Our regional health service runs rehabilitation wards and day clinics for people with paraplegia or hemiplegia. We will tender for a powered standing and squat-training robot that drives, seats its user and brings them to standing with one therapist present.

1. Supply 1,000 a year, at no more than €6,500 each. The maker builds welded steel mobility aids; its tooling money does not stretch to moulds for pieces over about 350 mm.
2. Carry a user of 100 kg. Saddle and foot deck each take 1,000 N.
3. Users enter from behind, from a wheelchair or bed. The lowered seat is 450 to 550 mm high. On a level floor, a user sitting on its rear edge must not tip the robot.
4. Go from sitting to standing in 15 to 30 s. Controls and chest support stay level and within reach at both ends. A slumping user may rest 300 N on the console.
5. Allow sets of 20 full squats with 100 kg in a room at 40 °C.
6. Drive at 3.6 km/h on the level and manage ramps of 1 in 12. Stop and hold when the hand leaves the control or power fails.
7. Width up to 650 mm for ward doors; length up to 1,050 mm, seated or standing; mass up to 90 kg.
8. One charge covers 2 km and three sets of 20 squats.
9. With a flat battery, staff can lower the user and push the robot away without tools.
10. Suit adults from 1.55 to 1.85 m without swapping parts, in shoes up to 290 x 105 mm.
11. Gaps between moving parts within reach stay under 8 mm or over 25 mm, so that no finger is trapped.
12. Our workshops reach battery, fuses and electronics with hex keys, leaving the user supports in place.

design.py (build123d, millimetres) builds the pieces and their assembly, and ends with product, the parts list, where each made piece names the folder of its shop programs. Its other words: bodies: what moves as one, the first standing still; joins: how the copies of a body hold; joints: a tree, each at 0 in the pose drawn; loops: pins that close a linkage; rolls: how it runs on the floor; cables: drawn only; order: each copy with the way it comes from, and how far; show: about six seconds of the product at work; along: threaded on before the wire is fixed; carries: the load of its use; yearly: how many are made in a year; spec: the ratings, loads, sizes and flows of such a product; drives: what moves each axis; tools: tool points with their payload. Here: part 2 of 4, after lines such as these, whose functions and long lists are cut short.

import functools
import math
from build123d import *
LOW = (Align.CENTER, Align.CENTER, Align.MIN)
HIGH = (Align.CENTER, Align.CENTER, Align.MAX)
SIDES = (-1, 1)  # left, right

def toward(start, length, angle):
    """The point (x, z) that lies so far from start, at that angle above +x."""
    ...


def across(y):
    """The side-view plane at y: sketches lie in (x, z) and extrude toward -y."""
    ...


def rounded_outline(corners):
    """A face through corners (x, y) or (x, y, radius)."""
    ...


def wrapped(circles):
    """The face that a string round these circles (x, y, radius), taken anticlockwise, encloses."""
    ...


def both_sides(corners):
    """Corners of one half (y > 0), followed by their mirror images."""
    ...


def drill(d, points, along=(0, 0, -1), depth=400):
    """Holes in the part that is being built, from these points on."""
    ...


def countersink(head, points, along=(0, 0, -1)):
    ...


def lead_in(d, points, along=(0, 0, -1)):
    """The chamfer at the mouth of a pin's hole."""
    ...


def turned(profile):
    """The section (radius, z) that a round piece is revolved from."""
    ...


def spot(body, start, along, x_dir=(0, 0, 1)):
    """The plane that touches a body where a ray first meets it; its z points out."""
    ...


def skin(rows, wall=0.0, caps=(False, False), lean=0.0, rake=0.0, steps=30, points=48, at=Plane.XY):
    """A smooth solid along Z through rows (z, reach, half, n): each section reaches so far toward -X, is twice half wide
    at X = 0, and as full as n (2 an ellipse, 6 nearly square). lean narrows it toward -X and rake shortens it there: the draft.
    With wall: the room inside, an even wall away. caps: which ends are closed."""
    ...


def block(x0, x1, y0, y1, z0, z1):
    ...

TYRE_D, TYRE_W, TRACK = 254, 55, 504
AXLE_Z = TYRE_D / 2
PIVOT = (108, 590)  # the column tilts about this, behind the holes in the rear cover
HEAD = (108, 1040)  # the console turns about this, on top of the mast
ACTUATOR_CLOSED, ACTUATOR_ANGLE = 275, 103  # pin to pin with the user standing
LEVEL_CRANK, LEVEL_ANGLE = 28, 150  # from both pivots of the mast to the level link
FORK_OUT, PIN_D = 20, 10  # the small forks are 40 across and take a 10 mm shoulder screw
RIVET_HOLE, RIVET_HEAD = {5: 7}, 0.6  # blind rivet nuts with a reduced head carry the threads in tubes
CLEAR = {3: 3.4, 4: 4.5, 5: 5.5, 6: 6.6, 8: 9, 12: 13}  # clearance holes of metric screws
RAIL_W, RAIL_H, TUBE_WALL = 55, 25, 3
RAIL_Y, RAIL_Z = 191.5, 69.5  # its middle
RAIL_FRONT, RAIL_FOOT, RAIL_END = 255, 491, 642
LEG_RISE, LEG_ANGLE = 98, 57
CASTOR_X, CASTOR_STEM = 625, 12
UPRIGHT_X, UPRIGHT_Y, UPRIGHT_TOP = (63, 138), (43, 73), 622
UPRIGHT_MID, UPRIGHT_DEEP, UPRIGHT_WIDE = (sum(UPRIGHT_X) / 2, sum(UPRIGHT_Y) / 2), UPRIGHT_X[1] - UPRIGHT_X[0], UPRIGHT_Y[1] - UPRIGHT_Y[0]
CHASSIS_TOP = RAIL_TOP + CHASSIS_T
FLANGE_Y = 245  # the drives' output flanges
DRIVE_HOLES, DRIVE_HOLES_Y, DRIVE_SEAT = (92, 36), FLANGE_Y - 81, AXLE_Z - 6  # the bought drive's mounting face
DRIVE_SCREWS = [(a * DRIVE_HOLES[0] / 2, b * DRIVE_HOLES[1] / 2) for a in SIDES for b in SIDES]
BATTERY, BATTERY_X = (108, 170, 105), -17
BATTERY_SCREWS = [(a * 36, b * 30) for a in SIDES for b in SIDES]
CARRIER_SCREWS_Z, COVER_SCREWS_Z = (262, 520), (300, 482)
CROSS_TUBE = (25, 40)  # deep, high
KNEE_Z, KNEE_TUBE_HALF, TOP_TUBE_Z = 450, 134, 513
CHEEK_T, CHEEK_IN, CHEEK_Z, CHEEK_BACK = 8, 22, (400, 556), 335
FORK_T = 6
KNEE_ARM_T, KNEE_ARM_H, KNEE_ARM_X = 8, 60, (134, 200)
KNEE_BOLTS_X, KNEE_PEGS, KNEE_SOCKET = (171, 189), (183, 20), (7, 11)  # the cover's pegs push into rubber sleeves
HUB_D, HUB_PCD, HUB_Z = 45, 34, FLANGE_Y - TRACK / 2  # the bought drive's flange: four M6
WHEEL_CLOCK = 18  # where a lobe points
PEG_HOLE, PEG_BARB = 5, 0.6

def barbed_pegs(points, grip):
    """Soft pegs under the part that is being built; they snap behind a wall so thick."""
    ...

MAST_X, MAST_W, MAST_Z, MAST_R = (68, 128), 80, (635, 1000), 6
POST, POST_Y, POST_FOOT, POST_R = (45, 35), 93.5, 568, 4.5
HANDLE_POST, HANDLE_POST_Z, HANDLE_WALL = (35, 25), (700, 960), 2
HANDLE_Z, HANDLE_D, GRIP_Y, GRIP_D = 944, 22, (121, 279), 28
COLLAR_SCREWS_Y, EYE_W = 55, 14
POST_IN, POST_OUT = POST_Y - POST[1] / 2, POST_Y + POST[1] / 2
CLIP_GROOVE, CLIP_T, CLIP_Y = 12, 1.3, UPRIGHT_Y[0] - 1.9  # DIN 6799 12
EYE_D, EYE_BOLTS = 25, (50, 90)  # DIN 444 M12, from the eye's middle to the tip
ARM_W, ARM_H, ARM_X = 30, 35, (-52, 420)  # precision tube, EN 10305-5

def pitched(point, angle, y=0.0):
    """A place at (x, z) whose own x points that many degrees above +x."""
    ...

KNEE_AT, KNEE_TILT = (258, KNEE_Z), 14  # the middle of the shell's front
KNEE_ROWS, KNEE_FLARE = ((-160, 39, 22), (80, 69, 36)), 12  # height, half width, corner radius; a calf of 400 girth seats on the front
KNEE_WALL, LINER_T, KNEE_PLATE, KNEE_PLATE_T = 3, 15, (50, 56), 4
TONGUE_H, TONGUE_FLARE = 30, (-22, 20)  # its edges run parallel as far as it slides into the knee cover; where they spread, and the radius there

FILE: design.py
def make_knee_tongue():
    """Slides on the knee arm; the origin is the middle of the shell's front."""
    end = toward((0, 0), -KNEE_PLATE_T, KNEE_TILT)
    low, high, front = toward(end, -23, 90 + KNEE_TILT), toward(end, 23, 90 + KNEE_TILT), KNEE_BOLTS_X[0] - 10 - KNEE_AT[0]
    flare, radius = TONGUE_FLARE
    with BuildPart() as tongue:
        with BuildSketch():
            add(rounded_outline([(front, -TONGUE_H / 2, 6), (flare, -TONGUE_H / 2, radius), low, high, (flare, TONGUE_H / 2, radius), (front, TONGUE_H / 2, 6)]))
            with Locations((KNEE_BOLTS_X[0] + 22 - KNEE_AT[0], 0)):
                SlotCenterToCenter(44, CLEAR[8], mode=Mode.SUBTRACT)
        extrude(amount=KNEE_ARM_T)
    return tongue.part


PATCH_T, STRAP_W, STRAP_T = 1.5, 50, 2
STRAP_FROM, STRAP_WING, STRAP_BACK, STRAP_R, STRAP_FALL = (34, -2), 100, 208, 25, KNEE_TILT + 3


def make_knee_patch():
    """Hook tape on each wing; drawn as the wing is seen from the side."""
    with BuildPart() as patch:
        with BuildSketch():
            add(rounded_outline([(37, -78, 3), (86, -46, 36), (93, 27, 19), (37, 47, 3)]))
        extrude(amount=PATCH_T / 2, both=True)
    return patch.part


def strap_loop(inset):
    """The room round shell and calf that the strap closes."""
    spread, off = math.tan(math.radians(KNEE_FLARE)), (PATCH_T + 0.06 + STRAP_T - inset) / math.cos(math.radians(KNEE_FLARE))
    with BuildPart() as loop:
        for z, half, _ in KNEE_ROWS:
            with BuildSketch(Plane.XY.offset(z)):
                back = STRAP_BACK + z * math.tan(math.radians(STRAP_FALL)) - inset
                wide = half + off + spread * STRAP_WING
                add(rounded_outline(both_sides([(0, half + off), (STRAP_WING, wide, STRAP_R - inset), (back, wide, STRAP_R - inset)])))
        loft(ruled=True)
    return loop.part


def make_knee_strap():
    """Closed loosely, from wing to wing."""
    with BuildPart() as strap:
        add(strap_loop(0))
        add(strap_loop(STRAP_T), mode=Mode.SUBTRACT)
        with BuildSketch(Plane.XZ), Locations(Location(STRAP_FROM, -STRAP_FALL)):
            Rectangle(STRAP_BACK + 50, STRAP_W, align=(Align.MIN, Align.CENTER))
        extrude(amount=100, both=True, mode=Mode.INTERSECT)
    return strap.part


def wing(side):
    """The outer face of a knee shell's wing: x rearward, y up."""
    (z0, half0, _), (z1, half1, _) = KNEE_ROWS
    taper = (half1 - half0) / (z1 - z0)
    along, up = Vector(1, side * math.tan(math.radians(KNEE_FLARE)), 0), Vector(0, side * taper, 1)
    return Location(Plane((0, side * (half0 - z0 * taper), 0), x_dir=along, z_dir=along.cross(up)))


# ================================================================ covers
SEAM_X, SEAM_GAP, COVER_WALL = 66, 0.6, 3
SKIRT_HALF, SKIRT_BOTTOM, SKIRT_X, SKIRT_MID, BIB_MID = 214, 66, 76, 140, 156
TOWER_X = 96  # the tower's sections are centred behind the seam, so that it draws
TOWER = [(170, 200, 153, 3.4), (215, 184, 147, 3.7), (260, 175, 143, 4), (330, 172, 140, 4), (480, 166, 132, 4), (570, 158, 125, 4), (620, 149, 118, 3.9), (650, 136, 109, 3.7), (674, 114, 95, 3.4), (687, 84, 70, 3), (692, 44, 36, 2.6), (693, 16, 13, 2.4)]
SKIRT = [(-230, 168, 120, 2.6), (-150, 171, 124, 2.6), (0, 176, 127, 2.6), (150, 171, 124, 2.6), (230, 168, 120, 2.6)]
BIB = [(-182, 136, 88, 2.3), (-160, 169, 112, 2.4), (-125, 181, 120, 2.5), (0, 189, 122, 2.6), (125, 181, 120, 2.5), (160, 169, 112, 2.4), (182, 136, 88, 2.3)]
SMILE_HALF, SMILE_Z = 62, (246, 273, 285)  # the lamp's bottom, its top in the middle, its tips
HATCH, HATCH_AT, HATCH_PEGS, SOCKET_D = (94, 30, 3), (40, 561), 34, 16
BAND_X, BAND = 16, 0.8  # the raised band along the seam
RELIEF, RELIEF_Z, RELIEF_CUT = 26, 698, (147, 50)  # the top edge stays a finger's room ahead of the mast
POST_RELIEF, POST_RELIEF_R, POST_RELIEF_X = ((60, 700), (118, 656)), 70, PIVOT[0] - POST[0] / 2 - RELIEF  # and ahead of the posts, along an arc (y, z) over each shoulder, down to the rear cover's ears
BLOCK, BLOCKS_Z = (20, 46, 12), (285, 540)  # glued into the shroud
BLOCK_SCREW, BLOCK_PIN = -13, 9  # from a block's middle toward the wall
SHROUD_INSERT, SHROUD_PIN, SHROUD_PIN_HOLE = (6, 10), (6, 20), 6.5  # the pins hang the shroud in the carrier, so that the screws find their brass inserts
SPACER_TUBE, GUIDE_L = (5.3, 10), 110  # a tube leads each screw from the rear cover to the carrier, and keeps it when it is undone
CARRIER_T, CARRIER_R = 2, 2
CARRIER_BACK = UPRIGHT_X[0] - RIVET_HEAD
CARRIER_FACE = CARRIER_BACK - CARRIER_T


def barrel_plane(x, z, way=1):
    """Sections stand across the robot and reach forward (way 1) or rearward (-1)."""
    return Plane((x, 0, z), x_dir=(way, 0, 0), z_dir=(0, 1, 0))


def drawn_depth(way, low, wall):
    """The room in which a cover is formed: it runs on past the seam and the trimmed edges, with draft."""
    with BuildPart(mode=Mode.PRIVATE) as room:
        for x, spare in ((SEAM_X + way * (7 + wall / 3), 12 + wall / 3), (SEAM_X - way * 200, 5 + wall / 3)):
            with BuildSketch(Plane.YZ.offset(x)):
                with Locations((0, low - spare)):
                    Rectangle(2 * (SKIRT_HALF + spare), 800, align=(Align.CENTER, Align.MIN))
        loft(ruled=True)
    return room.part


@functools.cache
def tower_body(wall):
    return skin(TOWER, wall, (False, True), lean=0.12, rake=0.00006, steps=32, points=40, at=Plane((TOWER_X, 0, 0)))


@functools.cache
def shroud_body(wall):
    """The tower, the barrel over the drives, and the bib that swells between them."""
    skirt = skin(SKIRT, wall, lean=0.04, steps=8, points=32, at=barrel_plane(SKIRT_X, SKIRT_MID))
    bib = skin(BIB, wall, lean=0.04, steps=20, points=32, at=barrel_plane(SKIRT_X, BIB_MID))
    keep = drawn_depth(1, SKIRT_BOTTOM, wall)
    band = tower_body(wall - BAND) & keep & block(BAND_X + 0.7 * wall, 200, -200, 200, SKIRT_MID + 60, 800)
    return (skirt & keep).fuse(bib & keep).fuse(tower_body(wall) & keep).fuse(band)


def smile(inset=0.0):
    """The lamp's crescent, seen from the front: (y, z)."""
    bottom, top, tip = SMILE_Z
    with BuildSketch(mode=Mode.PRIVATE) as crescent:
        with BuildLine():
            ThreePointArc((-SMILE_HALF - 8, tip - 3), (0, bottom), (SMILE_HALF + 8, tip - 3))
            ThreePointArc((-SMILE_HALF, tip + 3), (0, top), (SMILE_HALF, tip + 3))
            for s in SIDES:
                Line((s * (SMILE_HALF + 8), tip - 3), (s * SMILE_HALF, tip + 3))
        make_face()
        fillet(crescent.vertices(), 3.5)
    return Face(crescent.wire().offset_2d(-inset)) if inset else crescent.face()


@functools.cache
def hatch_plane():
    return spot(tower_body(-BAND), (HATCH_AT[0], -300, HATCH_AT[1]), (0, 1, 0))


def make_front_shroud():
    with BuildPart() as shroud:
        add(shroud_body(0))
        add(shroud_body(COVER_WALL), mode=Mode.SUBTRACT)
        add(block(-200, SEAM_X, -SKIRT_HALF, SKIRT_HALF, SKIRT_BOTTOM, 800), mode=Mode.INTERSECT)
        extrude(Plane.YZ.offset(-150) * smile(), 100, dir=(1, 0, 0), mode=Mode.SUBTRACT)
        with BuildSketch(Plane.YZ.offset(MAST_X[0] - RELIEF)), Locations((0, RELIEF_Z)):
            SlotOverall(*RELIEF_CUT)
        extrude(amount=RELIEF, mode=Mode.SUBTRACT)
        with BuildSketch(Plane.YZ.offset(POST_RELIEF_X)):
            with BuildLine(mode=Mode.PRIVATE) as shoulder:
                RadiusArc(*POST_RELIEF, POST_RELIEF_R)
            SlotArc(shoulder.wire(), RELIEF_CUT[1])
            mirror(about=Plane.YZ)
        extrude(amount=RELIEF, mode=Mode.SUBTRACT)
        side = hatch_plane()
        drill(SOCKET_D + 0.25, [side.from_local_coords((0, 0, 2))], -side.z_dir, 10)
        drill(PEG_HOLE, [side.from_local_coords((s * HATCH_PEGS, 0, 2)) for s in SIDES], -side.z_dir, 10)
    return shroud.part


def make_lamp_lens():
    with BuildPart() as lens:
        extrude(Plane.YZ.offset(-150) * smile(0.15), 100, dir=(1, 0, 0))
        add(tower_body(0), mode=Mode.INTERSECT)
        add(tower_body(COVER_WALL), mode=Mode.SUBTRACT)
    return lens.part


def make_hatch():
    """A soft flap over the charge socket; two barbed pegs hold it, and a notch takes the finger."""
    with BuildPart() as hatch:
        with BuildSketch():
            RectangleRounded(*HATCH[:2], 9)
            with Locations((0, HATCH[1] / 2 + 11)):
                Circle(14, mode=Mode.SUBTRACT)
        extrude(amount=HATCH[2], taper=3)
        Cone(10.4, 10.2, 1.7, align=LOW, mode=Mode.SUBTRACT)
        barbed_pegs([(s * HATCH_PEGS, 0) for s in SIDES], COVER_WALL + 1.1)  # the shroud curves away under them
    return hatch.part


@functools.cache
def block_place(side, z):
    """Flat on the carrier's face, with its slanted side on the shroud's wall."""
    wall = spot(tower_body(COVER_WALL - BAND), (CARRIER_FACE - BLOCK[0] / 2, side * 300, z), (0, -side, 0))
    out = Vector(0, wall.z_dir.Y, wall.z_dir.Z).normalized()
    return Location(Plane(wall.origin - out * (BLOCK[1] / 2 + 0.15) + Vector(BLOCK[0] / 2, 0, 0), x_dir=(1, 0, 0), z_dir=Vector(1, 0, 0).cross(out)))


def block_points(along):
    """(y, z) of each block's screw or pin."""
    return [tuple((block_place(s, z) * Pos(0, along, 0)).position)[1:] for s in SIDES for z in BLOCKS_Z]


def make_shroud_block():
    deep, wide, high = BLOCK
    with BuildPart() as piece:
        with BuildSketch():
            add(rounded_outline([(0, -wide / 2), (0, wide / 2 + 1.05), (-deep, wide / 2 - 1.05), (-deep, -wide / 2, 4)]))
        extrude(amount=high / 2, both=True)
        drill(SHROUD_INSERT[0], [(0, BLOCK_SCREW, 0)], (-1, 0, 0))
        drill(SHROUD_PIN[0] + 0.1, [(0, BLOCK_PIN, 0)], (-1, 0, 0))
    return piece.part


BACK_X = 56  # the rear cover's sections are centred here
BACK = [(60, 90, 147, 7), (160, 92, 144, 7), (215, 107, 142, 7), (270, 118.2, 139.5, 7), (480, 118.2, 129.5, 8), (570, 118.2, 126, 8), (605, 115, 126, 8), (632, 103, 125, 7), (650, 84, 122, 6), (659, 56, 114, 5), (661, 26, 96, 4)]  # it tucks in over the toes
FENDER = [(-230, 74, 119, 2.4), (-150, 76, 123, 2.4), (0, 78, 126, 2.4), (150, 76, 123, 2.4), (230, 74, 119, 2.4)]
BACK_BOTTOM, NOTCH_HALF, NOTCH_Z, ACCESS_D = CHASSIS_TOP + 1, POST_OUT + 2, PIVOT[1] - 4, 10
FLANK_X, FLANK_MID, FLANK_DEEP, FLANKS_Z = 86, 114, 1.8, ((282, 398), (520, 612))  # two flat, sunk panels in each flank
FREEWHEEL_Z, RELEASE_SCREWS = 320, 14  # the freewheel lever, in the lower right panel


@functools.cache
def case_body(wall):
    return skin(BACK, wall, (False, True), lean=0.04, rake=0.00006, steps=34, points=56, at=Plane((BACK_X, 0, 0), x_dir=(-1, 0, 0), z_dir=(0, 0, 1)))


@functools.cache
def flank_plane(side, span):
    """A panel's floor; x runs rearward."""
    return spot(case_body(0), (FLANK_MID, side * 300, sum(span) / 2), (0, -side, 0), (1, 0, 0)).offset(-FLANK_DEEP)


def flank_panel(side, span, wall):
    """Its rim slopes at 45 degrees, so that the sheet forms over it; it runs out at the cover's rear corner."""
    with BuildPart(mode=Mode.PRIVATE) as panel:
        for rise in (0, 8):
            grow = rise + wall * math.tan(math.radians(22.5))
            front, half = FLANK_X - FLANK_MID - grow, (span[1] - span[0]) / 2 + grow
            with BuildSketch(flank_plane(side, span).offset(rise - wall)):
                add(rounded_outline(both_sides([(front, half, 16 + grow), (front + 100, half + 4)])))
        loft(ruled=True)
    return panel.part


def freewheel_plane():
    """On the outside of the panel; the cables leave along its y."""
    return Plane(Location(flank_plane(1, FLANKS_Z[0])) * Pos(0, sum(FLANKS_Z[0]) / 2 - FREEWHEEL_Z, 0))


def release_holes(face):
    """(diameter, mouth) of each hole that a lever control needs in its wall."""
    return [(d, face.from_local_coords((x, 0, 0))) for d, x in ((9, 0), (CLEAR[4], -RELEASE_SCREWS), (CLEAR[4], RELEASE_SCREWS))]


@functools.cache
def back_body(wall):
    fender = skin(FENDER, wall, lean=0.04, steps=8, points=32, at=barrel_plane(SEAM_X - 2, SKIRT_MID, -1))
    keep = drawn_depth(-1, BACK_BOTTOM, wall)
    return (case_body(wall) & keep).cut(*[flank_panel(s, span, wall) for s in SIDES for span in FLANKS_Z]).fuse(fender & keep)


FENDER_END_T, GLUE = 2, 0.15


def make_fender_end():
    """Closes the barrel behind each drive wheel; drawn in side view."""
    end = (back_body(0) & block(SEAM_X + SEAM_GAP, 300, SKIRT_HALF - 1, SKIRT_HALF, BACK_BOTTOM, 400)).faces().sort_by(Axis.Y)[-1]
    with BuildPart() as plate:
        extrude(across(SKIRT_HALF).to_local_coords(end), FENDER_END_T, dir=(0, 0, 1))
    return plate.part


def back_openings():
    """Seen from behind, (y, z): the column swings through the top one, the cheeks and the knee tube stand through the others."""
    half = [(NOTCH_HALF, NOTCH_Z, 10.5), (NOTCH_HALF, 700)]
    with BuildSketch(mode=Mode.PRIVATE) as openings:
        add(rounded_outline([*half, *[(-c[0], *c[1:]) for c in reversed(half)]]))
        with Locations(*[(s * KNEE_TUBE_HALF, KNEE_Z) for s in SIDES]):
            RectangleRounded(58, CROSS_TUBE[1] + 8, 10.5)
        with Locations(*[(s * (CHEEK_IN + CHEEK_T / 2), sum(CHEEK_Z) / 2) for s in SIDES]):
            RectangleRounded(CHEEK_T + 5, CHEEK_Z[1] - CHEEK_Z[0] + 8, 4.5)
    return openings.faces()


def make_rear_cover():
    with BuildPart() as cover:
        add(back_body(0))
        add(back_body(COVER_WALL), mode=Mode.SUBTRACT)
        add(block(SEAM_X + SEAM_GAP, 300, -SKIRT_HALF, SKIRT_HALF, BACK_BOTTOM, 800), mode=Mode.INTERSECT)
        for opening in back_openings():
            extrude(Plane.YZ.offset(SEAM_X - 5) * opening, 150, dir=(1, 0, 0), mode=Mode.SUBTRACT)
        drill(CLEAR[5], [(190, s * UPRIGHT_MID[1], z) for s in SIDES for z in COVER_SCREWS_Z], (-1, 0, 0), 30)
        for s in SIDES:  # a key reaches the pivot shaft's screws through these
            drill(ACCESS_D, [(PIVOT[0], s * 140, PIVOT[1])], (0, -s, 0), 25)
        drill(SPACER_TUBE[1] + 0.2, [(190, y, z) for y, z in block_points(BLOCK_SCREW)], (-1, 0, 0), 45)  # the guide tubes end in these
        for d, mouth in release_holes(freewheel_plane()):
            drill(d, [mouth], -freewheel_plane().z_dir, 2 * COVER_WALL)
    return cover.part


KNEE_COVER_AT, KNEE_COVER_WALL = (131, 107), 2.5  # x and y of its origin
KNEE_COVER = [(-63, 34, 47, 7), (-50, 41, 42, 7), (-25, 49, 38.5, 6.5), (10, 52, 37, 6), (58, 52, 36, 6), (69, 50, 33, 5.5), (75, 43, 26, 4.5), (77, 32, 15, 3.5)]


@functools.cache
def knee_cover_body(wall):
    """x runs rearward and z outward."""
    return skin(KNEE_COVER, wall, (True, True), lean=0.06, rake=0.0006, steps=26, points=40, at=Plane((0, 0, 0), x_dir=(0, 0, -1), z_dir=(1, 0, 0)))


def knee_cover_trim():
    """Where it lies against the rear cover, and the notch that lets the tongue out."""
    x0, y0 = KNEE_COVER_AT
    plan = [(0, 20), (260, 20), (260, 110), (175, 110, 2), (169, 124, 14), (148, 131, 60), (0, 134)]
    top, half = KNEE_TUBE_HALF + 2 * KNEE_ARM_T + 2 - y0, TONGUE_H / 2 + 1
    with BuildPart() as trim:
        with BuildSketch(Plane.XZ):
            add(rounded_outline([(c[0] - x0, c[1] - y0, *c[2:]) for c in plan]))
        extrude(amount=60, both=True)
        with BuildSketch(Plane.YZ.offset(64)):
            add(rounded_outline([(-half - 1, 0), (half + 1, 0), (half, top, 2), (-half, top, 2)]))
        extrude(amount=20)
    return trim.part


def knee_cover_pegs():
    """Hollow, with a shoulder that stops on the knee arm's sleeve."""
    foot, r, tip = KNEE_TUBE_HALF + KNEE_ARM_T - KNEE_COVER_AT[1], KNEE_SOCKET[0] / 2 + 0.15, 0.5 - KNEE_ARM_T
    peg = revolve(turned([(2.1, tip), (r - 0.7, tip), (r, tip + 1.2), (r, 0), (r + 0.4, 0), (r + 0.65, 20), (0, 20), (0, 13.5), (1.9, 13.5)]), Axis.Z, mode=Mode.PRIVATE)
    return [Pos(KNEE_PEGS[0] - KNEE_COVER_AT[0], s * KNEE_PEGS[1], foot) * peg & knee_cover_body(KNEE_COVER_WALL / 2) for s in SIDES]


def make_knee_cover():
    with BuildPart() as cover:
        add(knee_cover_body(0))
        add([knee_cover_body(KNEE_COVER_WALL), knee_cover_trim()], mode=Mode.SUBTRACT)
        add(knee_cover_pegs())
    return cover.part


# ================================================================ console
CONSOLE_PITCH, CONSOLE_RIM, CONSOLE_WALL, CONSOLE_AXIS = 5, 66, 3, 84  # all about the console's pivot
CONSOLE = [(-102, 44, 24, 4), (-100, 62, 38, 4), (-92, 92, 54, 3.6), (-72, 130, 72, 3.3), (-40, 153, 91, 3.1), (0, 162, 110, 3.1), (45, 163, 124, 3.4), (76, 146, 130, 4), (102, 118, 130, 5.5), (130, 102, 129, 7.5), (176, 88, 129, 9), (185, 82, 124, 9), (188, 68, 112, 9)]
CHEST_X, CHEST_HALF, CHEST_R = 80, 96, 80
HORN_STEP, HORN_EDGE, HORN_SWEEP = 2.5, (96, 130), 30  # the horns stand proud behind a facet, which sweeps forward along the keel
CONSOLE_AT = pitched(HEAD, CONSOLE_PITCH)
PLATE_T, PAD_T, LID_T = 6, 8, 3
PLATE_Z = CONSOLE_RIM - PLATE_T
PAD_Z = PLATE_Z - PAD_T
PAD, PAD_X = (76, 70), -4
PAD_SCREWS = [(PAD_X + a * 27, b * 27.5) for a in SIDES for b in SIDES]
TOWERS = [(x, s * y) for x, y in ((10, 58), (135, 110)) for s in SIDES]  # the shell's screws come up through these
LID_SCREWS = [(x, s * y) for x, y in ((-24, 75), (50, 100), (150, 111)) for s in SIDES]
BELT_PIN, BELT_W, BELT_T = (168, 109), 40, 2
SWITCHES_AT, STOP_D = {-1: (-56, 43), 1: (52, 40)}, 16  # the lift switch on the left
LIFT_BEZEL, LIFT_CUTOUT, LIFT_SEAT = (42, 31), (30, 22), 1.4  # the rocker lies on a flat, sunk seat, and its oblong cut-out keeps it from turning
LOWERING_AT, LOWERING_FLAT = (-22, 34), 1  # the emergency lowering lever, on a flat of the right cheek, under the user's hand
MAIN_SWITCH_AT, MAIN_BEZEL, MAIN_CUTOUT, MAIN_ROOM = (-20, 50), (21, 15), (19, 13), (28, 18)  # beside the keypad; lid and plate leave it room
CUTOUT_R = 1.5
JOYSTICK_X, JOYSTICK_D, JOYSTICK_PCD = -70, 34, 46
PANEL_Z, PANEL_H, PANEL_WALL = CONSOLE_RIM + LID_T, 6, 2.5  # its top is level, so high above the pivot's place on the lid


def chest_hollow(grow):
    """Where the user's chest lies between the horns."""
    with BuildPart() as chest:
        for z, draft in ((-100, 4), (100, -1)):
            with BuildSketch(Plane.XY.offset(z)):
                with Locations((CHEST_X + 120, 0)):
                    RectangleRounded(2 * (120 + grow + draft), 2 * (CHEST_HALF + grow + draft), CHEST_R + grow + draft)
        loft(ruled=True)
    return chest.part


@functools.cache
def hull_body(wall):
    return skin(CONSOLE, wall, (True, True), lean=0.06, rake=0.0003, steps=40, points=56, at=Plane((0, 0, CONSOLE_AXIS), x_dir=(0, 0, 1), z_dir=(1, 0, 0)))


def horn_wedge(wall):
    with BuildPart() as wedge:
        for z, draft in ((-100, 5), (100, -1)):
            with BuildSketch(Plane.XY.offset(z)):
                edge = toward(HORN_EDGE, wall + draft, HORN_SWEEP - 90)
                add(rounded_outline(both_sides([toward(edge, -190, HORN_SWEEP), toward(edge, 130, HORN_SWEEP)])))
        loft(ruled=True)
    return wedge.part


@functools.cache
def lowering_plane():
    """The flat's outside; the cable leaves along its y."""
    return spot(hull_body(0), (LOWERING_AT[0], 200, LOWERING_AT[1]), (0, -1, 0), (1, 0, 0)).offset(-LOWERING_FLAT)


@functools.cache
def console_body(wall):
    hull = hull_body(wall).fuse(hull_body(wall - HORN_STEP) & horn_wedge(wall))
    return (hull & block(-200, 300, -200, 200, -200, CONSOLE_RIM + wall)).cut(chest_hollow(wall)).cut(lowering_plane() * block(-45, 45, -60, 60, -wall, 10))


def mast_notch():
    """The mast swings through this while the console stays level."""
    half = MAST_W / 2 + 3
    with BuildPart() as notch:
        with BuildSketch(Plane.YZ.offset(-130)):
            add(rounded_outline([(-half - 3, -100), (half + 3, -100), (half, 20, 24), (-half, 20, 24)]))
        extrude(amount=178)
    return notch.part


def screw_towers(grow):
    """grow 0: the bores from below; else the walls round them."""
    return [Pos(x, y, -80) * Solid.make_cone(5.6 + grow, 4.3 + grow, 80 + PLATE_Z - (0 if grow else CONSOLE_WALL)) for x, y in TOWERS]


def belt_slots():
    return [Pos(0, s * BELT_PIN[1], 0) * extrude(Plane.YZ.offset(177) * rounded_outline([(-2.5, 13), (2.5, 13), (3.5, 70), (-3.5, 70)]), 20, dir=(1, 0, 0), mode=Mode.PRIVATE) for s in SIDES]


@functools.cache
def console_room():
    return console_body(CONSOLE_WALL).cut(*screw_towers(2.2))


@functools.cache
def console_moulding():
    with BuildPart() as shell:
        add(console_body(0))
        add(console_room(), mode=Mode.SUBTRACT)
        add([mast_notch(), *screw_towers(0), *belt_slots()], mode=Mode.SUBTRACT)
        drill(CLEAR[4], [(x, y, PLATE_Z) for x, y in TOWERS], depth=5)
    return shell.part


@functools.cache
def switch_plane(side):
    x, z = SWITCHES_AT[side]
    return spot(hull_body(0), (x, side * 200, z), (0, -side, 0), (1, 0, 0))


def lift_seat():
    return switch_plane(-1).offset(-LIFT_SEAT)


def lift_switch_cuts():
    """The outlines of the seat and the cut-out."""
    with BuildSketch(mode=Mode.PRIVATE) as seat:
        RectangleRounded(LIFT_BEZEL[0] + 0.6, LIFT_BEZEL[1] + 0.6, 3.3)
    with BuildSketch(mode=Mode.PRIVATE) as cutout:
        RectangleRounded(*LIFT_CUTOUT, CUTOUT_R)
    return seat.face(), cutout.face()


def make_console_shell():
    seat, cutout = lift_switch_cuts()
    with BuildPart() as shell:
        add(console_moulding())
        extrude(lift_seat() * seat, 5, mode=Mode.SUBTRACT)
        extrude(lift_seat() * cutout, -6, mode=Mode.SUBTRACT)
        drill(STOP_D + 0.25, [switch_plane(1).from_local_coords((0, 0, 2))], -switch_plane(1).z_dir, 10)
        for d, mouth in release_holes(lowering_plane()):
            drill(d, [mouth], -lowering_plane().z_dir, 2 * CONSOLE_WALL)
    return shell.part


def make_console_lid():
    with BuildPart() as lid:
        extrude(Pos(0, 0, -CONSOLE_RIM) * console_body(0).faces().filter_by(Plane.XY).sort_by(Axis.Z)[-1], LID_T, dir=(0, 0, 1))
        with BuildSketch():
            add(rounded_outline(both_sides([(JOYSTICK_X - 24, 24, 5), (-10, 24, 5)])))
            with Locations(MAIN_SWITCH_AT):
                RectangleRounded(*MAIN_ROOM, 3)
        extrude(amount=LID_T, mode=Mode.SUBTRACT)
        drill(CLEAR[4], [(x, y, LID_T) for x, y in LID_SCREWS])
    return lid.part


def make_console_plate():
    """Carries shell, lid and belt"""
    with BuildPart() as plate:
        with BuildSketch():
            add(rounded_outline(both_sides([(-44, 72, 8), (5, 100, 30), (60, 119, 60), (178, 119, 6)])))
            with Locations((CHEST_X + 120, 0)):
                RectangleRounded(2 * (120 + 5), 2 * (CHEST_HALF + 5), CHEST_R + 5, mode=Mode.SUBTRACT)
            with Locations(MAIN_SWITCH_AT):
                RectangleRounded(*MAIN_ROOM, 3, mode=Mode.SUBTRACT)
        extrude(amount=PLATE_T)
        drill(CLEAR[6], [(x, y, PLATE_T) for x, y in PAD_SCREWS])
        countersink(13.5, [(x, y, PLATE_T) for x, y in PAD_SCREWS])
        drill(4, [(x, y, PLATE_T) for x, y in TOWERS + LID_SCREWS])
    return plate.part


BELT_POST, BELT_THREAD = (12, 44), 13


def make_belt_post():
    """Welded under each horn of the plate"""
    d, length = BELT_POST
    with BuildPart() as post:
        revolve(turned([(0, 0), (d / 2, 0), (d / 2, -length), (3.4, -length), (3.4, BELT_THREAD + 4 - length), (0, BELT_THREAD + 6 - length)]), Axis.Z)
        drill(8, [(0, 0, -length)], (0, 0, 1), BELT_THREAD)
    return post.part


def make_yoke_pad():
    with BuildPart() as pad:
        with BuildSketch():
            with Locations((PAD_X, 0)):
                RectangleRounded(*PAD, 6)
        extrude(amount=PAD_T)
        drill(6, [(x, y, PAD_T) for x, y in PAD_SCREWS])
    return pad.part


def make_yoke_ear():
    """Two of them hang under the pad: on the mast's head, and on the level link"""
    link = toward((0, 0), LEVEL_CRANK, LEVEL_ANGLE - CONSOLE_PITCH)
    with BuildPart() as ear:
        with BuildSketch():
            add(wrapped([(0, 0, 14), (PAD_X + 20, PAD_Z, 0), (PAD_X - 20, PAD_Z, 0), (*link, 12)]))
            Circle(PIN_D / 2 + 1, mode=Mode.SUBTRACT)
            with Locations(link):
                Circle(PIN_D / 2, mode=Mode.SUBTRACT)
        extrude(amount=FORK_T)
        lead_in(PIN_D + 2, [(0, 0, FORK_T)])
        lead_in(PIN_D, [(*link, FORK_T)])
    return ear.part


PANEL_AT = CONSOLE_AT * pitched((0, PANEL_Z + PANEL_H), -CONSOLE_PITCH)
KEYPAD, KEYPAD_X = (40, 76, 0.8), -20


def panel_body(wall):
    with BuildPart() as body:
        with BuildSketch(Plane.XY.offset(-wall)):
            add(rounded_outline(both_sides([(-97 + wall, 34 - wall * 0.7, 12 - wall), (-62, 60 - wall, 40 - wall), (8 - wall, 66 - wall, 12 - wall)])))
        extrude(amount=-20, taper=-5)
        fillet(body.faces().sort_by(Axis.Z)[-1].edges(), 3.5 - wall)
    return body.part


def make_control_panel():
    with BuildPart() as panel:
        add(panel_body(0))
        add(panel_body(PANEL_WALL), mode=Mode.SUBTRACT)
        split(bisect_by=Plane(PANEL_AT.inverse() * CONSOLE_AT * Pos(0, 0, PANEL_Z)))
        drill(JOYSTICK_D + 0.5, [(JOYSTICK_X, 0, 0)], depth=5)
        drill(CLEAR[3], [(*toward((JOYSTICK_X, 0), JOYSTICK_PCD / 2, 45 + 90 * k), 0) for k in range(4)], depth=5)
        drill(8, [(KEYPAD_X - 8, 0, 0)], depth=5)
        with BuildSketch(), Locations(MAIN_SWITCH_AT):
            RectangleRounded(*MAIN_CUTOUT, CUTOUT_R)
        extrude(amount=-PANEL_WALL, mode=Mode.SUBTRACT)
    return panel.part


CHEST_PAD_T, CHEST_PAD_Z, CHEST_PAD_HALF = 10, (-28, 60), 70


def make_chest_pad():
    with BuildPart() as pad:
        add(chest_hollow(0))
        add(chest_hollow(-CHEST_PAD_T), mode=Mode.SUBTRACT)
        with BuildSketch(Plane.YZ.offset(CHEST_X - 10)):
            with Locations((0, sum(CHEST_PAD_Z) / 2)):
                RectangleRounded(2 * CHEST_PAD_HALF, CHEST_PAD_Z[1] - CHEST_PAD_Z[0], 20)
        extrude(amount=70, taper=2, mode=Mode.INTERSECT)
    return pad.part


# ================================================================ electronics carrier and main board
CARRIER_WEB_X, CARRIER_HALF, CARRIER_Z, CARRIER_WING = -13, 40, (240, 420), [(132, 240), (130, 330), (116, 556), (48, 556), (48, 420)]
CONTROLLER, CONTROLLER_Z = (47, 135, 176), 372
CONTROLLER_SCREWS = [(a * 24, z) for a in SIDES for z in (310, 410)]
PCB, PCB_T, PCB_AT, PCB_STAND = (130, 64), 1.6, (-84, 400), 8
PCB_HOLES = [(a * 60, b * 27) for a in SIDES for b in SIDES]
BOARD_PLUGS = {"supply": (-42, 24), "lift motor": (-33, -25), "lift sensor": (-12, -25), "freewheel": (3, -25), "bus": (-12, 25), "relay": (6, 25), "lamp": (17, 25), "stop": (29, 25), "console": (44, 25)}
RELAY_AT, FUSE_AT, LAMP_Z, CLINCH_HOLE = (95, 400), (95, 465), 262, 5.4
LAMP_SCREWS = [(s * 26, LAMP_Z) for s in SIDES]


def carrier_holes():
    """(diameter, y, z) in the wings, and in the web."""
    wings = [(CLEAR[5], s * UPRIGHT_MID[1], z) for s in SIDES for z in CARRIER_SCREWS_Z]
    wings += [(6, y, z) for y, z in block_points(BLOCK_SCREW)] + [(SHROUD_PIN_HOLE, y, z) for y, z in block_points(BLOCK_PIN)]
    wings += [(4.2, PCB_AT[0] + b, PCB_AT[1] + a) for a, b in PCB_HOLES] + [(CLINCH_HOLE, *RELAY_AT), (CLINCH_HOLE, *FUSE_AT)]
    return wings, [(CLEAR[4], y, z) for y, z in CONTROLLER_SCREWS] + [(CLINCH_HOLE, y, z) for y, z in LAMP_SCREWS]


def make_carrier():
    """A hat section that stands round the actuator."""
    t, r, web, back, half = CARRIER_T, CARRIER_R, CARRIER_WEB_X, CARRIER_BACK, CARRIER_HALF
    with BuildPart() as carrier:
        with BuildSketch(Plane.XY.offset(CARRIER_Z[0])):
            outer = [(web, half, r + t), (CARRIER_FACE, half, r), (CARRIER_FACE, 48)]
            inner = [(back, 48), (back, half - t, r + t), (web + t, half - t, r)]
            add(rounded_outline([*outer, *inner, *[(c[0], -c[1], *c[2:]) for c in reversed(outer + inner)]]))
        extrude(amount=CARRIER_Z[1] - CARRIER_Z[0])
        for s in SIDES:
            extrude(Plane.YZ.offset(CARRIER_FACE) * rounded_outline([(s * 48, CARRIER_Z[0]), *[(s * y, z) for y, z in CARRIER_WING[:-1]]]), t, dir=(1, 0, 0))
        for holes, x in zip(carrier_holes(), (CARRIER_FACE, web)):
            for d, y, z in holes:
                drill(d, [(x, y, z)], (1, 0, 0), t)
    return carrier.part


def make_main_board():
    with BuildPart() as board:
        with BuildSketch():
            RectangleRounded(*PCB, 2)
            with Locations(*PCB_HOLES):
                Circle(1.6, mode=Mode.SUBTRACT)
        extrude(amount=PCB_T)
    return board.part


# ================================================================ bought units
DRIVE_GEAR_D, DRIVE_MOTOR_D, DRIVE_OFFSET, DRIVE_THREAD = 129, 118, 48, 14
DRIVE_FLANGE_T = 8
DRIVE_GLAND = (0, DRIVE_OFFSET + 51, -124)
BRAKE_STOP = (30, DRIVE_OFFSET + 55, -145)  # a stop for the release cable's sheath stands to each side of the lever

def make_drive_case():
    """Gear case, motor and brake with its release lever; z = 0 is the output's face, y points up."""
    flat, r = DRIVE_SEAT - AXLE_Z, DRIVE_MOTOR_D / 2
    with BuildPart() as case:
        revolve(turned([(10.2, -10), (24, -10), (24, -13), (50, -13, 4), (52, -33), (DRIVE_GEAR_D / 2, -33), (DRIVE_GEAR_D / 2, -53), (0, -53), (0, -40.5), (10.2, -40.5)]), Axis.Z)
        with Locations((0, 0, -33)), PolarLocations(58, 8, 22.5):
            Cylinder(4.5, 7, align=LOW)
        with BuildSketch(Plane.XY.offset(-53)):
            add(wrapped([(0, DRIVE_OFFSET, r), (-r, flat, 0), (r, flat, 0)]))
        extrude(amount=-52)
        with Locations((0, DRIVE_OFFSET, -105)):
            Cylinder(42, 30, align=HIGH)  # brake
            Cylinder(35, 49, align=HIGH)
            with PolarLocations(52, 3, 30, 180):
                Cylinder(4, 8, align=HIGH)
        with Locations(Location((0, DRIVE_OFFSET + 30, -145), (-90, 0, 0))):
            Box(10, 3, 25, align=LOW)  # release lever
        with Locations(Location((0, DRIVE_OFFSET + 50, -145), (-90, 0, 0))):
            Cone(5, 8, 38, align=LOW)
        with Locations(*[(s * BRAKE_STOP[0], BRAKE_STOP[1] + 6, BRAKE_STOP[2]) for s in SIDES]):
            Box(3, 48, 12, align=(Align.CENTER, Align.MAX, Align.CENTER))
        with Locations(Location(DRIVE_GLAND, (-90, 0, 0))):
            Cylinder(7, 14, align=HIGH)
        drill(6, [(x, flat, y - FLANGE_Y + DRIVE_HOLES_Y) for x, y in DRIVE_SCREWS], (0, 1, 0), DRIVE_THREAD + 2)
    return case.part


HUB_SCREWS = [toward((0, 0), HUB_PCD / 2, 45 + 90 * k) for k in range(4)]


def make_drive_output():
    with BuildPart() as output:
        Cylinder(HUB_D / 2, DRIVE_FLANGE_T, align=HIGH)
        chamfer(output.edges().filter_by(GeomType.CIRCLE), 0.5)
        Cylinder(10, 40, align=HIGH)
        drill(6, [(x, y, 0) for x, y in HUB_SCREWS], depth=DRIVE_FLANGE_T)
    return output.part


ACTUATOR_EYE, ACTUATOR_ROD, ACTUATOR_TUBE, ACTUATOR_MOTOR, ACTUATOR_GEAR = 26, 25, 38, 46, (18, 63)
ACTUATOR_GLAND, ACTUATOR_RELEASE = (41, 0, 7), (76, 14, 54)  # the lead, and the cable that releases the screw


def make_actuator_case():
    """The origin is the lower pin; the rod points to +z and the motor lies at +x."""
    low, high = ACTUATOR_GEAR
    top = ACTUATOR_CLOSED - 24
    with BuildPart() as case:
        with BuildSketch(Plane.XY.offset(low)):
            with Locations((ACTUATOR_MOTOR / 2, 0)):
                SlotCenterToCenter(ACTUATOR_MOTOR, ACTUATOR_MOTOR + 6)
        extrude(amount=high - low)
        with Locations((ACTUATOR_MOTOR, 0, high)):
            Cylinder(ACTUATOR_MOTOR / 2 - 2, 92, align=LOW)
        fillet(case.edges().group_by(Axis.Z)[-1] + case.edges().group_by(Axis.Z)[0], 2.5)
        Box(26, ACTUATOR_EYE, low, align=LOW)
        Cylinder(13, ACTUATOR_EYE, rotation=(90, 0, 0))
        with Locations(ACTUATOR_GLAND):
            Cylinder(5, 12, align=LOW)
        with Locations(ACTUATOR_RELEASE):
            Cylinder(5.5, 2 * ACTUATOR_RELEASE[1], rotation=(90, 0, 0), align=LOW)
        with Locations((0, 0, high)):
            Cylinder(ACTUATOR_TUBE / 2, top - high, align=LOW)
        with Locations((0, 0, top)):
            Cylinder(ACTUATOR_TUBE / 2 + 1.5, 14, align=HIGH)  # wiper
        drill(ACTUATOR_ROD + 0.3, [(0, 0, high - 2)], (0, 0, 1))
        drill(PIN_D + 0.2, [(0, -20, 0)], (0, 1, 0))
    return case.part


def make_actuator_rod():
    with BuildPart() as rod:
        with Locations((0, 0, ACTUATOR_GEAR[1])):
            Cylinder(ACTUATOR_ROD / 2, ACTUATOR_CLOSED + 12.5 - ACTUATOR_GEAR[1], align=LOW)
        chamfer(rod.edges().group_by(Axis.Z)[-1], 2)
        drill(PIN_D + 0.2, [(0, -20, ACTUATOR_CLOSED)], (0, 1, 0))
    return rod.part


CASTOR_D, CASTOR_W, CASTOR_TRAIL, CASTOR_HEAD, CASTOR_HUB = 125, 32, 30, 40, 36
CASTOR_H = RAIL_Z + LEG_RISE - RAIL_H / 2
CASTOR_AXLE, CASTOR_THREAD = CASTOR_D / 2 - CASTOR_H, 20


def make_castor_head():
    with BuildPart() as head:
        revolve(turned([(0, CASTOR_THREAD), (CASTOR_STEM / 2 - 1, CASTOR_THREAD), (CASTOR_STEM / 2, CASTOR_THREAD - 1), (CASTOR_STEM / 2, 0), (CASTOR_HEAD / 2, 0, 2), (CASTOR_HEAD / 2, -6), (6, -6), (6, -22.4), (9, -22.4), (9, -24.5), (0, -24.5)]), Axis.Z)
    return head.part


def make_castor_fork():
    with BuildPart() as fork:
        with Locations((0, 0, -6.2)):
            Cylinder(CASTOR_HEAD / 2 - 2, 16, align=HIGH)
        with BuildSketch(Plane.XZ):
            add(rounded_outline([(-40, -7, 2), (-24, -7), (-21, -14), (CASTOR_TRAIL + 10, -14, 2), (CASTOR_TRAIL + 10, CASTOR_AXLE - 10, 9), (CASTOR_TRAIL - 9, CASTOR_AXLE - 10, 8), (-12, -38), (-32, -38, 6)]))
        extrude(amount=CASTOR_HUB / 2 + 3, both=True)
        add(block(-24, 60, -CASTOR_HUB / 2, CASTOR_HUB / 2, -200, -22.2), mode=Mode.SUBTRACT)
        with Locations(Location((CASTOR_TRAIL, 0, CASTOR_AXLE), (90, 0, 0))):
            Cylinder(7, CASTOR_HUB + 13)
            Cylinder(7, CASTOR_HUB, mode=Mode.SUBTRACT)
            Cylinder(4, CASTOR_HUB)
        drill(12.2, [(0, 0, 0)], depth=25)
    return fork.part


def make_castor_wheel():
    r, w = CASTOR_D / 2, CASTOR_W / 2
    half = [(4.1, CASTOR_HUB / 2 - 0.2), (10, CASTOR_HUB / 2 - 0.2), (12, w - 1), (40, w - 2), (40, w - 4), (43, w - 4), (43, w - 1), (52, w - 1), (52, w), (r, w, 9)]
    with BuildPart() as wheel:
        revolve(turned(both_sides(half)), Axis.Z)
    return wheel.part


BATTERY_PLUG = (-20, 50, BATTERY[2] + 10)


def make_battery():
    with BuildPart() as pack:
        Box(*BATTERY, align=LOW)
        fillet(pack.edges().filter_by(Axis.Z) + pack.edges().group_by(Axis.Z)[-1], 6)
        with Locations(BATTERY_PLUG):
            Box(36, 18, 12, align=HIGH)  # keyed plug: plus, minus, charge
        with Locations((-BATTERY[0] / 2, 0, 75)):
            Box(30, 90, 22, mode=Mode.SUBTRACT)  # hand hold
        drill(6, [(x, y, 0) for x, y in BATTERY_SCREWS], (0, 0, 1), 12)
    return pack.part


CONTROLLER_PLUGS = (-50, -18, 18, 50)  # left drive, bus, supply, right drive


def make_drive_controller():
    """Its back lies at x = 0."""
    deep, wide, high = CONTROLLER
    with BuildPart() as box:
        Box(deep, wide, high, align=(Align.MAX, Align.CENTER, Align.CENTER))
        fillet(box.edges().group_by(Axis.X)[0], 10)
        with Locations(*[(-deep, y, 0) for y in range(-45, 46, 10)]):
            Box(10, 5, high - 40, mode=Mode.SUBTRACT)  # fins
        with Locations(*[(-26, y, -high / 2) for y in CONTROLLER_PLUGS]):
            Box(16, 24, 8, align=HIGH)
        drill(4, [(0, y, z - CONTROLLER_Z) for y, z in CONTROLLER_SCREWS], (-1, 0, 0), 9)
    return box.part


def tabbed_box(size, tab):
    """A small housing on z = 0, with a screw tab at its origin."""
    with BuildPart() as box:
        with Locations((0, -9 - size[1] / 2, 0)):
            Box(*size, align=LOW)
        fillet(box.edges().filter_by(Axis.Z), 2)
        with Locations((0, -2, 0)):
            Box(14, 16, tab, align=LOW)
        drill(CLEAR[4], [(0, 0, tab)])
    return box.part


RELAY, FUSE, TAB = (28, 30, 28), (44, 36, 18), 2


def make_power_relay():
    return tabbed_box(RELAY, TAB)


def make_fuse_holder():
    return tabbed_box(FUSE, TAB)


def make_lamp_module():
    with BuildPart() as lamp:
        Box(66, 14, TAB, align=LOW)
        with GridLocations(13, 0, 3, 1):
            Cylinder(4, 6, align=LOW)
        drill(CLEAR[4], [(y, 0, TAB) for y, _ in LAMP_SCREWS])
    return lamp.part


def panel_unit(bezel, d, deep, clamp):
    """A unit in a round hole: bezel, barrel, and a barb behind the wall."""
    with BuildPart() as unit:
        add(bezel)
        Cylinder(d / 2, deep, align=HIGH)
        with Locations((0, 0, -clamp)):
            Cone(d / 2, d / 2 + 0.6, 4, align=HIGH)
    return unit.part


def make_charge_socket():
    with BuildPart() as bezel:
        Cylinder(10, 1.5, align=LOW)
    with BuildPart() as socket:
        add(panel_unit(bezel.part, SOCKET_D, 20, COVER_WALL + 0.4))
        drill(2.5, [(*toward((0, 0), 4, 120 * k), 2) for k in range(3)], depth=10)
    return socket.part


LIFT_DEEP, MAIN_DEEP = 20, 16


def snap_in_body(cutout, deep, clamp):
    """A rocker's oblong body under z = 0, with a sprung barb at each end that catches behind the wall."""
    half = cutout[0] / 2 - 0.1
    with BuildPart() as body:
        with BuildSketch():
            RectangleRounded(2 * half, cutout[1] - 0.2, CUTOUT_R)
        extrude(amount=-deep)
        with BuildSketch(Plane.XZ):
            add(rounded_outline([(-half - 0.7, -clamp), (-half, -clamp - 5), (half, -clamp - 5), (half + 0.7, -clamp)]))
        extrude(amount=cutout[1] / 4, both=True)
    return body.part


def make_lift_switch():
    """A rocker that springs back to the middle: up, off, down."""
    with BuildPart() as switch:
        with BuildSketch():
            RectangleRounded(*LIFT_BEZEL, 3)
        extrude(amount=2.5, taper=15)
        with BuildSketch(Plane.XZ):
            add(rounded_outline([(-14, 2), (14, 2), (14, 7, 1), (0, 4, 20), (-14, 7, 1)]))
        extrude(amount=9, both=True)
        add(snap_in_body(LIFT_CUTOUT, LIFT_DEEP, CONSOLE_WALL - LIFT_SEAT + 0.7))  # the wall curves away under the barbs
    return switch.part


def make_main_switch():
    with BuildPart() as switch:
        with BuildSketch():
            RectangleRounded(*MAIN_BEZEL, 1)
        extrude(amount=1.5)
        with BuildSketch(Plane.XZ):
            add(rounded_outline([(-7, 1), (7, 1), (7, 4, 0.5), (0, 2), (-7, 2)]))
        extrude(amount=5, both=True)
        add(snap_in_body(MAIN_CUTOUT, MAIN_DEEP, PANEL_WALL + 0.1))
    return switch.part


RELEASE, RELEASE_SPINDLE, RELEASE_LEVER, RELEASE_THROW = (40, 16), (8, 17), 42, 45
RELEASE_FERRULE = (0, RELEASE[0] / 2 + 6, -RELEASE[1] / 2)


def make_release_case():
    """A lever control for Bowden cables; it lies behind the panel, under z = 0."""
    with BuildPart() as case:
        Cylinder(RELEASE[0] / 2, RELEASE[1], align=HIGH)
        with Locations(RELEASE_FERRULE):
            Box(12, 10, 8, align=(Align.CENTER, Align.MAX, Align.CENTER))
        drill(RELEASE_SPINDLE[0] + 0.1, [(0, 0, 0)], depth=4)
        drill(RELEASE_SPINDLE[0] + 6, [(0, 0, -4)], depth=8)
        drill(4, [(s * RELEASE_SCREWS, 0, 0) for s in SIDES], depth=9)
    return case.part


MICROSWITCH = (20, 10, 6.5)


def make_freewheel_case():
    """The spindle's cam holds the microswitch on its back closed only while the lever stands at "drive"."""
    with BuildPart() as case:
        add(make_release_case())
        with Locations((0, 0, -RELEASE[1])):
            Box(*MICROSWITCH, align=HIGH)
    return case.part


def release_square(grip=0.0):
    """The spindle's end, which drives the lever."""
    half = (5.6 - grip) / 2
    return block(-half, half, -half, half, RELEASE_SPINDLE[1] - 11, RELEASE_SPINDLE[1])


def make_release_spindle():
    d, high = RELEASE_SPINDLE
    with BuildPart() as spindle:
        revolve(turned([(0, -11.9), (d / 2 + 2.8, -11.9), (d / 2 + 2.8, -4.1), (d / 2, -4.1), (d / 2, high - 11), (0, high - 11)]), Axis.Z)
        add(release_square())
    return spindle.part


def make_release_lever():
    with BuildPart() as lever:
        with BuildSketch(Plane.XY.offset(RELEASE_SPINDLE[1] - 11)):
            add(wrapped([(0, 0, 9), (RELEASE_LEVER, 0, 5)]))
        extrude(amount=15)
        fillet(lever.faces().sort_by(Axis.Z)[-1].edges(), 3)
        add(release_square(grip=0.06), mode=Mode.SUBTRACT)
    return lever.part


def make_stop_button():
    with BuildPart() as head:
        revolve(turned([(0, 0), (10, 0), (10, 5), (6.5, 5), (6.5, 10), (15, 10, 1.5), (15, 21, 7), (0, 21)]), Axis.Z)
    return panel_unit(head.part, STOP_D, 24, CONSOLE_WALL + 0.3)


JOYSTICK_BALL, JOYSTICK_DEEP, JOYSTICK_FLANGE, JOYSTICK_PIVOT = 16, 30, 4, 11
JOYSTICK_SCREWS = [toward((0, 0), JOYSTICK_PCD / 2, 45 + 90 * k) for k in range(4)]


def make_joystick_base():
    """It drops into the panel, whose top is z = 0; the boot stands on its flange."""
    with BuildPart() as base:
        Box(42, 42, JOYSTICK_FLANGE, align=LOW)
        fillet(base.edges().filter_by(Axis.Z), 5)
        revolve(turned([(0, -JOYSTICK_DEEP), (JOYSTICK_D / 2, -JOYSTICK_DEEP), (JOYSTICK_D / 2, 1), (13, 1), (13, 7), (18, 10, 1.5), (12, 14, 1), (18, 18, 1.5), (12, 22), (0, 22)]), Axis.Z)
        with Locations((0, 0, JOYSTICK_PIVOT)):
            Sphere(JOYSTICK_BALL / 2 + 0.1, mode=Mode.SUBTRACT)
            Cone(3.5, 9.5, 12, align=LOW, mode=Mode.SUBTRACT)
        drill(3, [(x, y, 0) for x, y in JOYSTICK_SCREWS], (0, 0, 1), JOYSTICK_FLANGE)
    return base.part


def make_joystick_lever():
    with BuildPart() as lever:
        revolve(turned([(0, 0), (3, 0), (3, 16), (22, 16, 1), (9, 34, 6), (6, 36, 2), (9.5, 60, 3), (0, 60)]), Axis.Z)
        Sphere(JOYSTICK_BALL / 2)
    return lever.part


def make_keypad():
    with BuildPart() as keypad:
        with BuildSketch():
            RectangleRounded(*KEYPAD[:2], 5)
        extrude(amount=KEYPAD[2])
        with GridLocations(18, 24, 2, 3):
            Cone(6.5, 5.5, KEYPAD[2] + 0.6, align=LOW)
    return keypad.part


GRIP_BORE = HANDLE_D - 0.7  # stretched onto its bar


def make_grip():
    length = GRIP_Y[1] - GRIP_Y[0]
    with BuildPart() as grip:
        revolve(turned([(GRIP_BORE / 2, 0), (GRIP_D / 2 + 2, 0, 1.5), (GRIP_D / 2 + 2, 8, 1.5), (GRIP_D / 2, 10), (GRIP_D / 2 + 0.5, length, 7), (2, length), (2, length - 4), (GRIP_BORE / 2, length - 4)]), Axis.Z)
        with Locations(*[(0, 0, z) for z in range(30, 140, 20)]):
            Torus(GRIP_D / 2 + 2, 2.8, mode=Mode.SUBTRACT)
    return grip.part


def tube_plug(wide, high, wall, deep):
    with BuildPart() as plug:
        with BuildSketch():
            RectangleRounded(wide, high, 1.5 * wall)
        extrude(amount=3, taper=20)
        with BuildSketch():
            RectangleRounded(wide - 2 * wall, high - 2 * wall, wall)
        extrude(amount=-deep)
    return plug.part


def make_post_plug():
    return tube_plug(*HANDLE_POST, HANDLE_WALL, 4.5)


def make_arm_plug():
    return tube_plug(ARM_H, ARM_W, TUBE_WALL, 6)


BELT_Z, BELT_OUT, BELT_DROP, BELT_LOOP = 37, 27, 500, 70  # its middle on the post; how it leaves the horn and hangs; the tongue's side
BELT_TAIL = 410  # doubled back from the buckle's adjuster: post to post the belt is set from 450 to 1050
BELT_LEAN = math.tan(math.radians(CONSOLE_PITCH))
BELT_FOLD = [(BELT_OUT + BELT_W, -BELT_W / 2), (BELT_OUT, BELT_W / 2)]  # where it falls over itself
BUCKLE_AT = (BELT_OUT + BELT_W / 2 - BELT_DROP * BELT_LEAN, -BELT_DROP)


def belt_end(outline):
    """The webbing from its sewn eye, which is pushed tight onto its post, to the horn's tip."""
    with BuildPart() as webbing:
        with BuildSketch(across(BELT_T / 2)):
            add(rounded_outline([(0, BELT_W / 2), (0, -BELT_W / 2), *outline]))
        extrude(amount=BELT_T)
        Cylinder(BELT_POST[0] / 2 + BELT_T - 0.2, BELT_W)
        drill(BELT_POST[0] - 0.4, [(0, 0, BELT_W / 2)], depth=BELT_W)
    return webbing.part


def make_tongue_loop():
    return belt_end([(BELT_LOOP, -BELT_W / 2), (BELT_LOOP, BELT_W / 2)])


def make_belt_loop():
    return belt_end(BELT_FOLD)


def make_belt():
    """The same straight webbing from its fold on: it runs round the buckle's adjuster, and its tail lies back under a keeper."""
    half, (x, z) = BELT_W / 2, BUCKLE_AT
    tail = (x + BELT_TAIL * BELT_LEAN, z + BELT_TAIL)
    with BuildPart() as webbing:
        for y, top in ((-BELT_T / 2, BELT_FOLD), (-1.5 * BELT_T, [(tail[0] + half, tail[1]), (tail[0] - half, tail[1])])):
            with BuildSketch(across(y)):
                add(rounded_outline([(x - half, z), (x + half, z), *top]))
            extrude(amount=BELT_T)
        with Locations(Location((tail[0] - 30 * BELT_LEAN, -1.5 * BELT_T, tail[1] - 30), (0, CONSOLE_PITCH, 0))):
            Box(BELT_W + 3, 2 * BELT_T + 2, 16)  # keeper
    return webbing.part


def make_buckle():
    """A lift-latch buckle, as on an aircraft's lap belt; the webbing enters at the origin and slides round a knurled bar, which locks it under pull."""
    with BuildPart() as buckle:
        with BuildSketch(Plane.XZ):
            add(rounded_outline([(-22, 0), (22, 0), (48, -14, 4), (42, -32, 6), (18, -30, 6), (-46, -2, 6), (-40, 14, 5), (-28, 10, 4)]))
        extrude(amount=24, both=True)
        with BuildSketch(Plane.XZ):
            add(rounded_outline([(36, -26), (60, -26), (60, -19), (36, -19)]))
        extrude(amount=14, both=True, mode=Mode.SUBTRACT)  # the tongue's mouth
        with BuildSketch(Plane.XZ), Locations((-34, 5), (-22, -4), (32, -12)):
            Circle(2.5)
        extrude(amount=24.8, both=True)  # the heads of its pins
    return buckle.part


def make_belt_tongue():
    with BuildPart() as tongue:
        with BuildSketch(Plane.XZ):
            add(rounded_outline(both_sides([(0, 23), (14, 23, 4), (14, 13, 3), (44, 13, 8)])))
            with Locations((30, 0)):
                RectangleRounded(12, 12, 2, mode=Mode.SUBTRACT)
        extrude(amount=1.5, both=True)
    return tongue.part


# ================================================================ standard parts
PITCH = {3: 0.5, 4: 0.7, 5: 0.8, 6: 1, 8: 1.25, 12: 1.75}
KEY = {3: 2, 4: 2.5, 5: 3, 6: 4, 8: 5, 12: 8}


def headed(profile, d, length, key, top):
    """A screw whose head, given as (radius, z), bears on z = 0."""
    tip = min(0.12 * d, 0.6)
    with BuildPart() as screw:
        revolve(turned([(0, -length), (d / 2 - tip, -length), (d / 2, tip - length), *profile, (0, top)]), Axis.Z)
        with BuildSketch(Plane.XY.offset(top)):
            RegularPolygon(key / 2, 6, major_radius=False)
        extrude(amount=-0.6 * key, mode=Mode.SUBTRACT)
    return screw.part


@functools.cache
def cap_screw(d, length):
    r = {5: 4.25, 6: 5, 8: 6.5}[d]
    return headed([(d / 2, 0), (r, 0), (r, 0.9 * d), (0.9 * r, d)], d, length, KEY[d] + 1, d)


@functools.cache
def button_screw(d, length):
    r, high = {3: 2.85, 4: 3.8, 5: 4.75, 6: 5.25, 8: 7}[d], 0.55 * d
    return headed([(d / 2, 0), (r, 0), (r, 0.15 * high), (0.9 * r, 0.4 * high), (0.45 * r, high)], d, length, KEY[d], high)


@functools.cache
def flat_screw(d, length):
    return headed([(d / 2, -0.62 * d), (1.12 * d, 0)], d, length, KEY[d], 0)


@functools.cache
def tapping_screw(length, d=4.2):
    with BuildPart() as screw:
        revolve(turned([(0, -length), (0.4, -length), (d / 2, 3.4 - length), (d / 2, 0), (4, 0), (4, 2), (2.6, 3.5), (0, 3.5)]), Axis.Z)
        with Locations((0, 0, 3.5)), PolarLocations(0, 2, 0, 180):
            Box(4, 1, 4, mode=Mode.SUBTRACT)
    return screw.part


@functools.cache
def shoulder_screw(d, length):
    """ISO 7379; the shoulder's end lies on z = 0. Its shoulder is ground to f9."""
    m, tail, head, high = {10: (8, 13, 16, 7), 16: (12, 18, 24, 10)}[d]
    r = d / 2 - 0.02
    return headed([(m / 2, 0), (r - 0.3, 0), (r, 0.3), (r, length), (head / 2, length), (head / 2, length + high - 0.6), (head / 2 - 0.6, length + high)], m, tail, KEY[m], length + high)


@functools.cache
def nut(d, high, collar=0.0):
    flats = {6: 10, 8: 13, 12: 18}[d]
    with BuildPart() as body:
        with BuildSketch():
            RegularPolygon(flats / 2, 6, major_radius=False)
        extrude(amount=high)
        if collar:
            with Locations((0, 0, high)):
                Cone(0.47 * flats, 0.4 * flats, collar, align=LOW)
        drill(d, [(0, 0, high + collar)])
    return body.part


@functools.cache
def ring(bore, d, high):
    """A washer, spacer or plain bush on z = 0."""
    with BuildPart() as body:
        Cylinder(d / 2, high, align=LOW)
        drill(bore, [(0, 0, high)])
    return body.part


@functools.cache
def flanged_bush(bore, seat, flange, length, wall):
    """The flange's underside lies on z = 0."""
    with BuildPart() as bush:
        revolve(turned([(bore / 2, wall - length), (seat / 2 - 0.2, wall - length), (seat / 2, wall - length + 0.6), (seat / 2, 0), (flange / 2, 0), (flange / 2, wall), (bore / 2, wall, 0.8 * wall)]), Axis.Z)
    return bush.part


RIVET_NUT = {5: (11.9, 5.5, 5.6)}  # body length, thread length, the neck's bore


@functools.cache
def rivet_nut(d):
    """Its head seats on z = 0."""
    (length, threaded, neck), r = RIVET_NUT[d], RIVET_HOLE[d] / 2
    with BuildPart() as body:
        revolve(turned([(neck / 2, RIVET_HEAD), (r + 0.45, RIVET_HEAD), (r + 0.45, 0), (r, 0), (r, 0.4 - length), (r - 0.4, -length), (d / 2, -length), (d / 2, threaded - length), (neck / 2, threaded - length)]), Axis.Z)
    return body.part


def make_clinch_nut():
    with BuildPart() as body:
        Cylinder(3.95, 2, align=LOW)
        Cylinder(CLINCH_HOLE / 2, 0.9, align=HIGH)
        Hole(2)
    return body.part


def make_shroud_insert():
    d, length = SHROUD_INSERT
    with BuildPart() as insert:
        Cylinder(d / 2, length, align=HIGH)
        drill(5, [(0, 0, 0)])
    return insert.part


def make_shroud_pin():
    d, length = SHROUD_PIN
    with BuildPart() as pin:
        Cylinder(d / 2, length, align=LOW)
        chamfer(pin.edges().filter_by(GeomType.CIRCLE), 0.6)
    return pin.part


CLIP_LEG = 1.6


def clip_loop(d):
    """Where a P-clip holds a cable of that diameter: (x, z) from its screw."""
    return (-10 - d / 4, d / 2 + 2.3)


def p_clip(d):
    """Band and rubber liner in one; the cable runs along y."""
    x, z = clip_loop(d)
    with BuildPart() as clip:
        with Locations(Location((x, 0, z), (90, 0, 0))):
            Cylinder(z - 0.1, 14.4)
        add(block(x, 6, -6, 6, 0, CLIP_LEG))
        drill(d, [(x, -8, z)], (0, 1, 0))
        drill(5.3, [(0, 0, CLIP_LEG)])
    return clip.part


def eye_bolt(length):
    """DIN 444 M12; the eye's axis is y and the shank points to +x."""
    with BuildPart() as bolt:
        Cylinder(EYE_D / 2, EYE_W, rotation=(90, 0, 0))
        Cylinder(6, length, rotation=(0, 90, 0), align=LOW)
        drill(12, [(0, -EYE_W, 0)], (0, 1, 0))
    return bolt.part


def make_e_clip():
    with BuildPart() as clip:
        with BuildSketch():
            Circle(11.5)
            Circle(CLIP_GROOVE / 2, mode=Mode.SUBTRACT)
            Rectangle(20, 10.45, align=(Align.MIN, Align.CENTER), mode=Mode.SUBTRACT)
        extrude(amount=CLIP_T)
    return clip.part


DEPTH_ROD = 340


def make_depth_rod():
    with BuildPart() as rod:
        Cylinder(4, DEPTH_ROD, align=HIGH)
    return rod.part


# ================================================================ where everything goes
def at(point, out, x_dir=None):
    """A place whose z points that way."""
    return Location(Plane(point, x_dir=x_dir, z_dir=out))


def upright_plate(point, y0, thickness, side):
    """A plate drawn in side view, that lies from y0 to y0 + thickness on that side."""
    return at((point[0], y0 + thickness if side > 0 else -y0, point[1]), (0, -1, 0), (1, 0, 0))


def lateral(point, y, way):
    """On the cross axis through (x, z), at y, pointing left (-1) or right (1)."""
    return at((point[0], y, point[1]), (0, way, 0), (1, 0, 0))


UP, DOWN, REAR, FRONT, LEFT, RIGHT = (0, 0, 1), (0, 0, -1), (1, 0, 0), (-1, 0, 0), (0, -1, 0), (0, 1, 0)
WHEELS = [lateral((0, AXLE_Z), s * TRACK / 2, s) * Rot(0, 0, -s * WHEEL_CLOCK) for s in SIDES]
DRIVES = [at((0, s * FLANGE_Y, AXLE_Z), (0, s, 0), (-s, 0, 0)) for s in SIDES]
CASTORS = [Pos(CASTOR_X, s * RAIL_Y, CASTOR_H) for s in SIDES]
RAILS = [Pos(RAIL_FRONT, s * RAIL_Y, RAIL_Z) for s in SIDES]
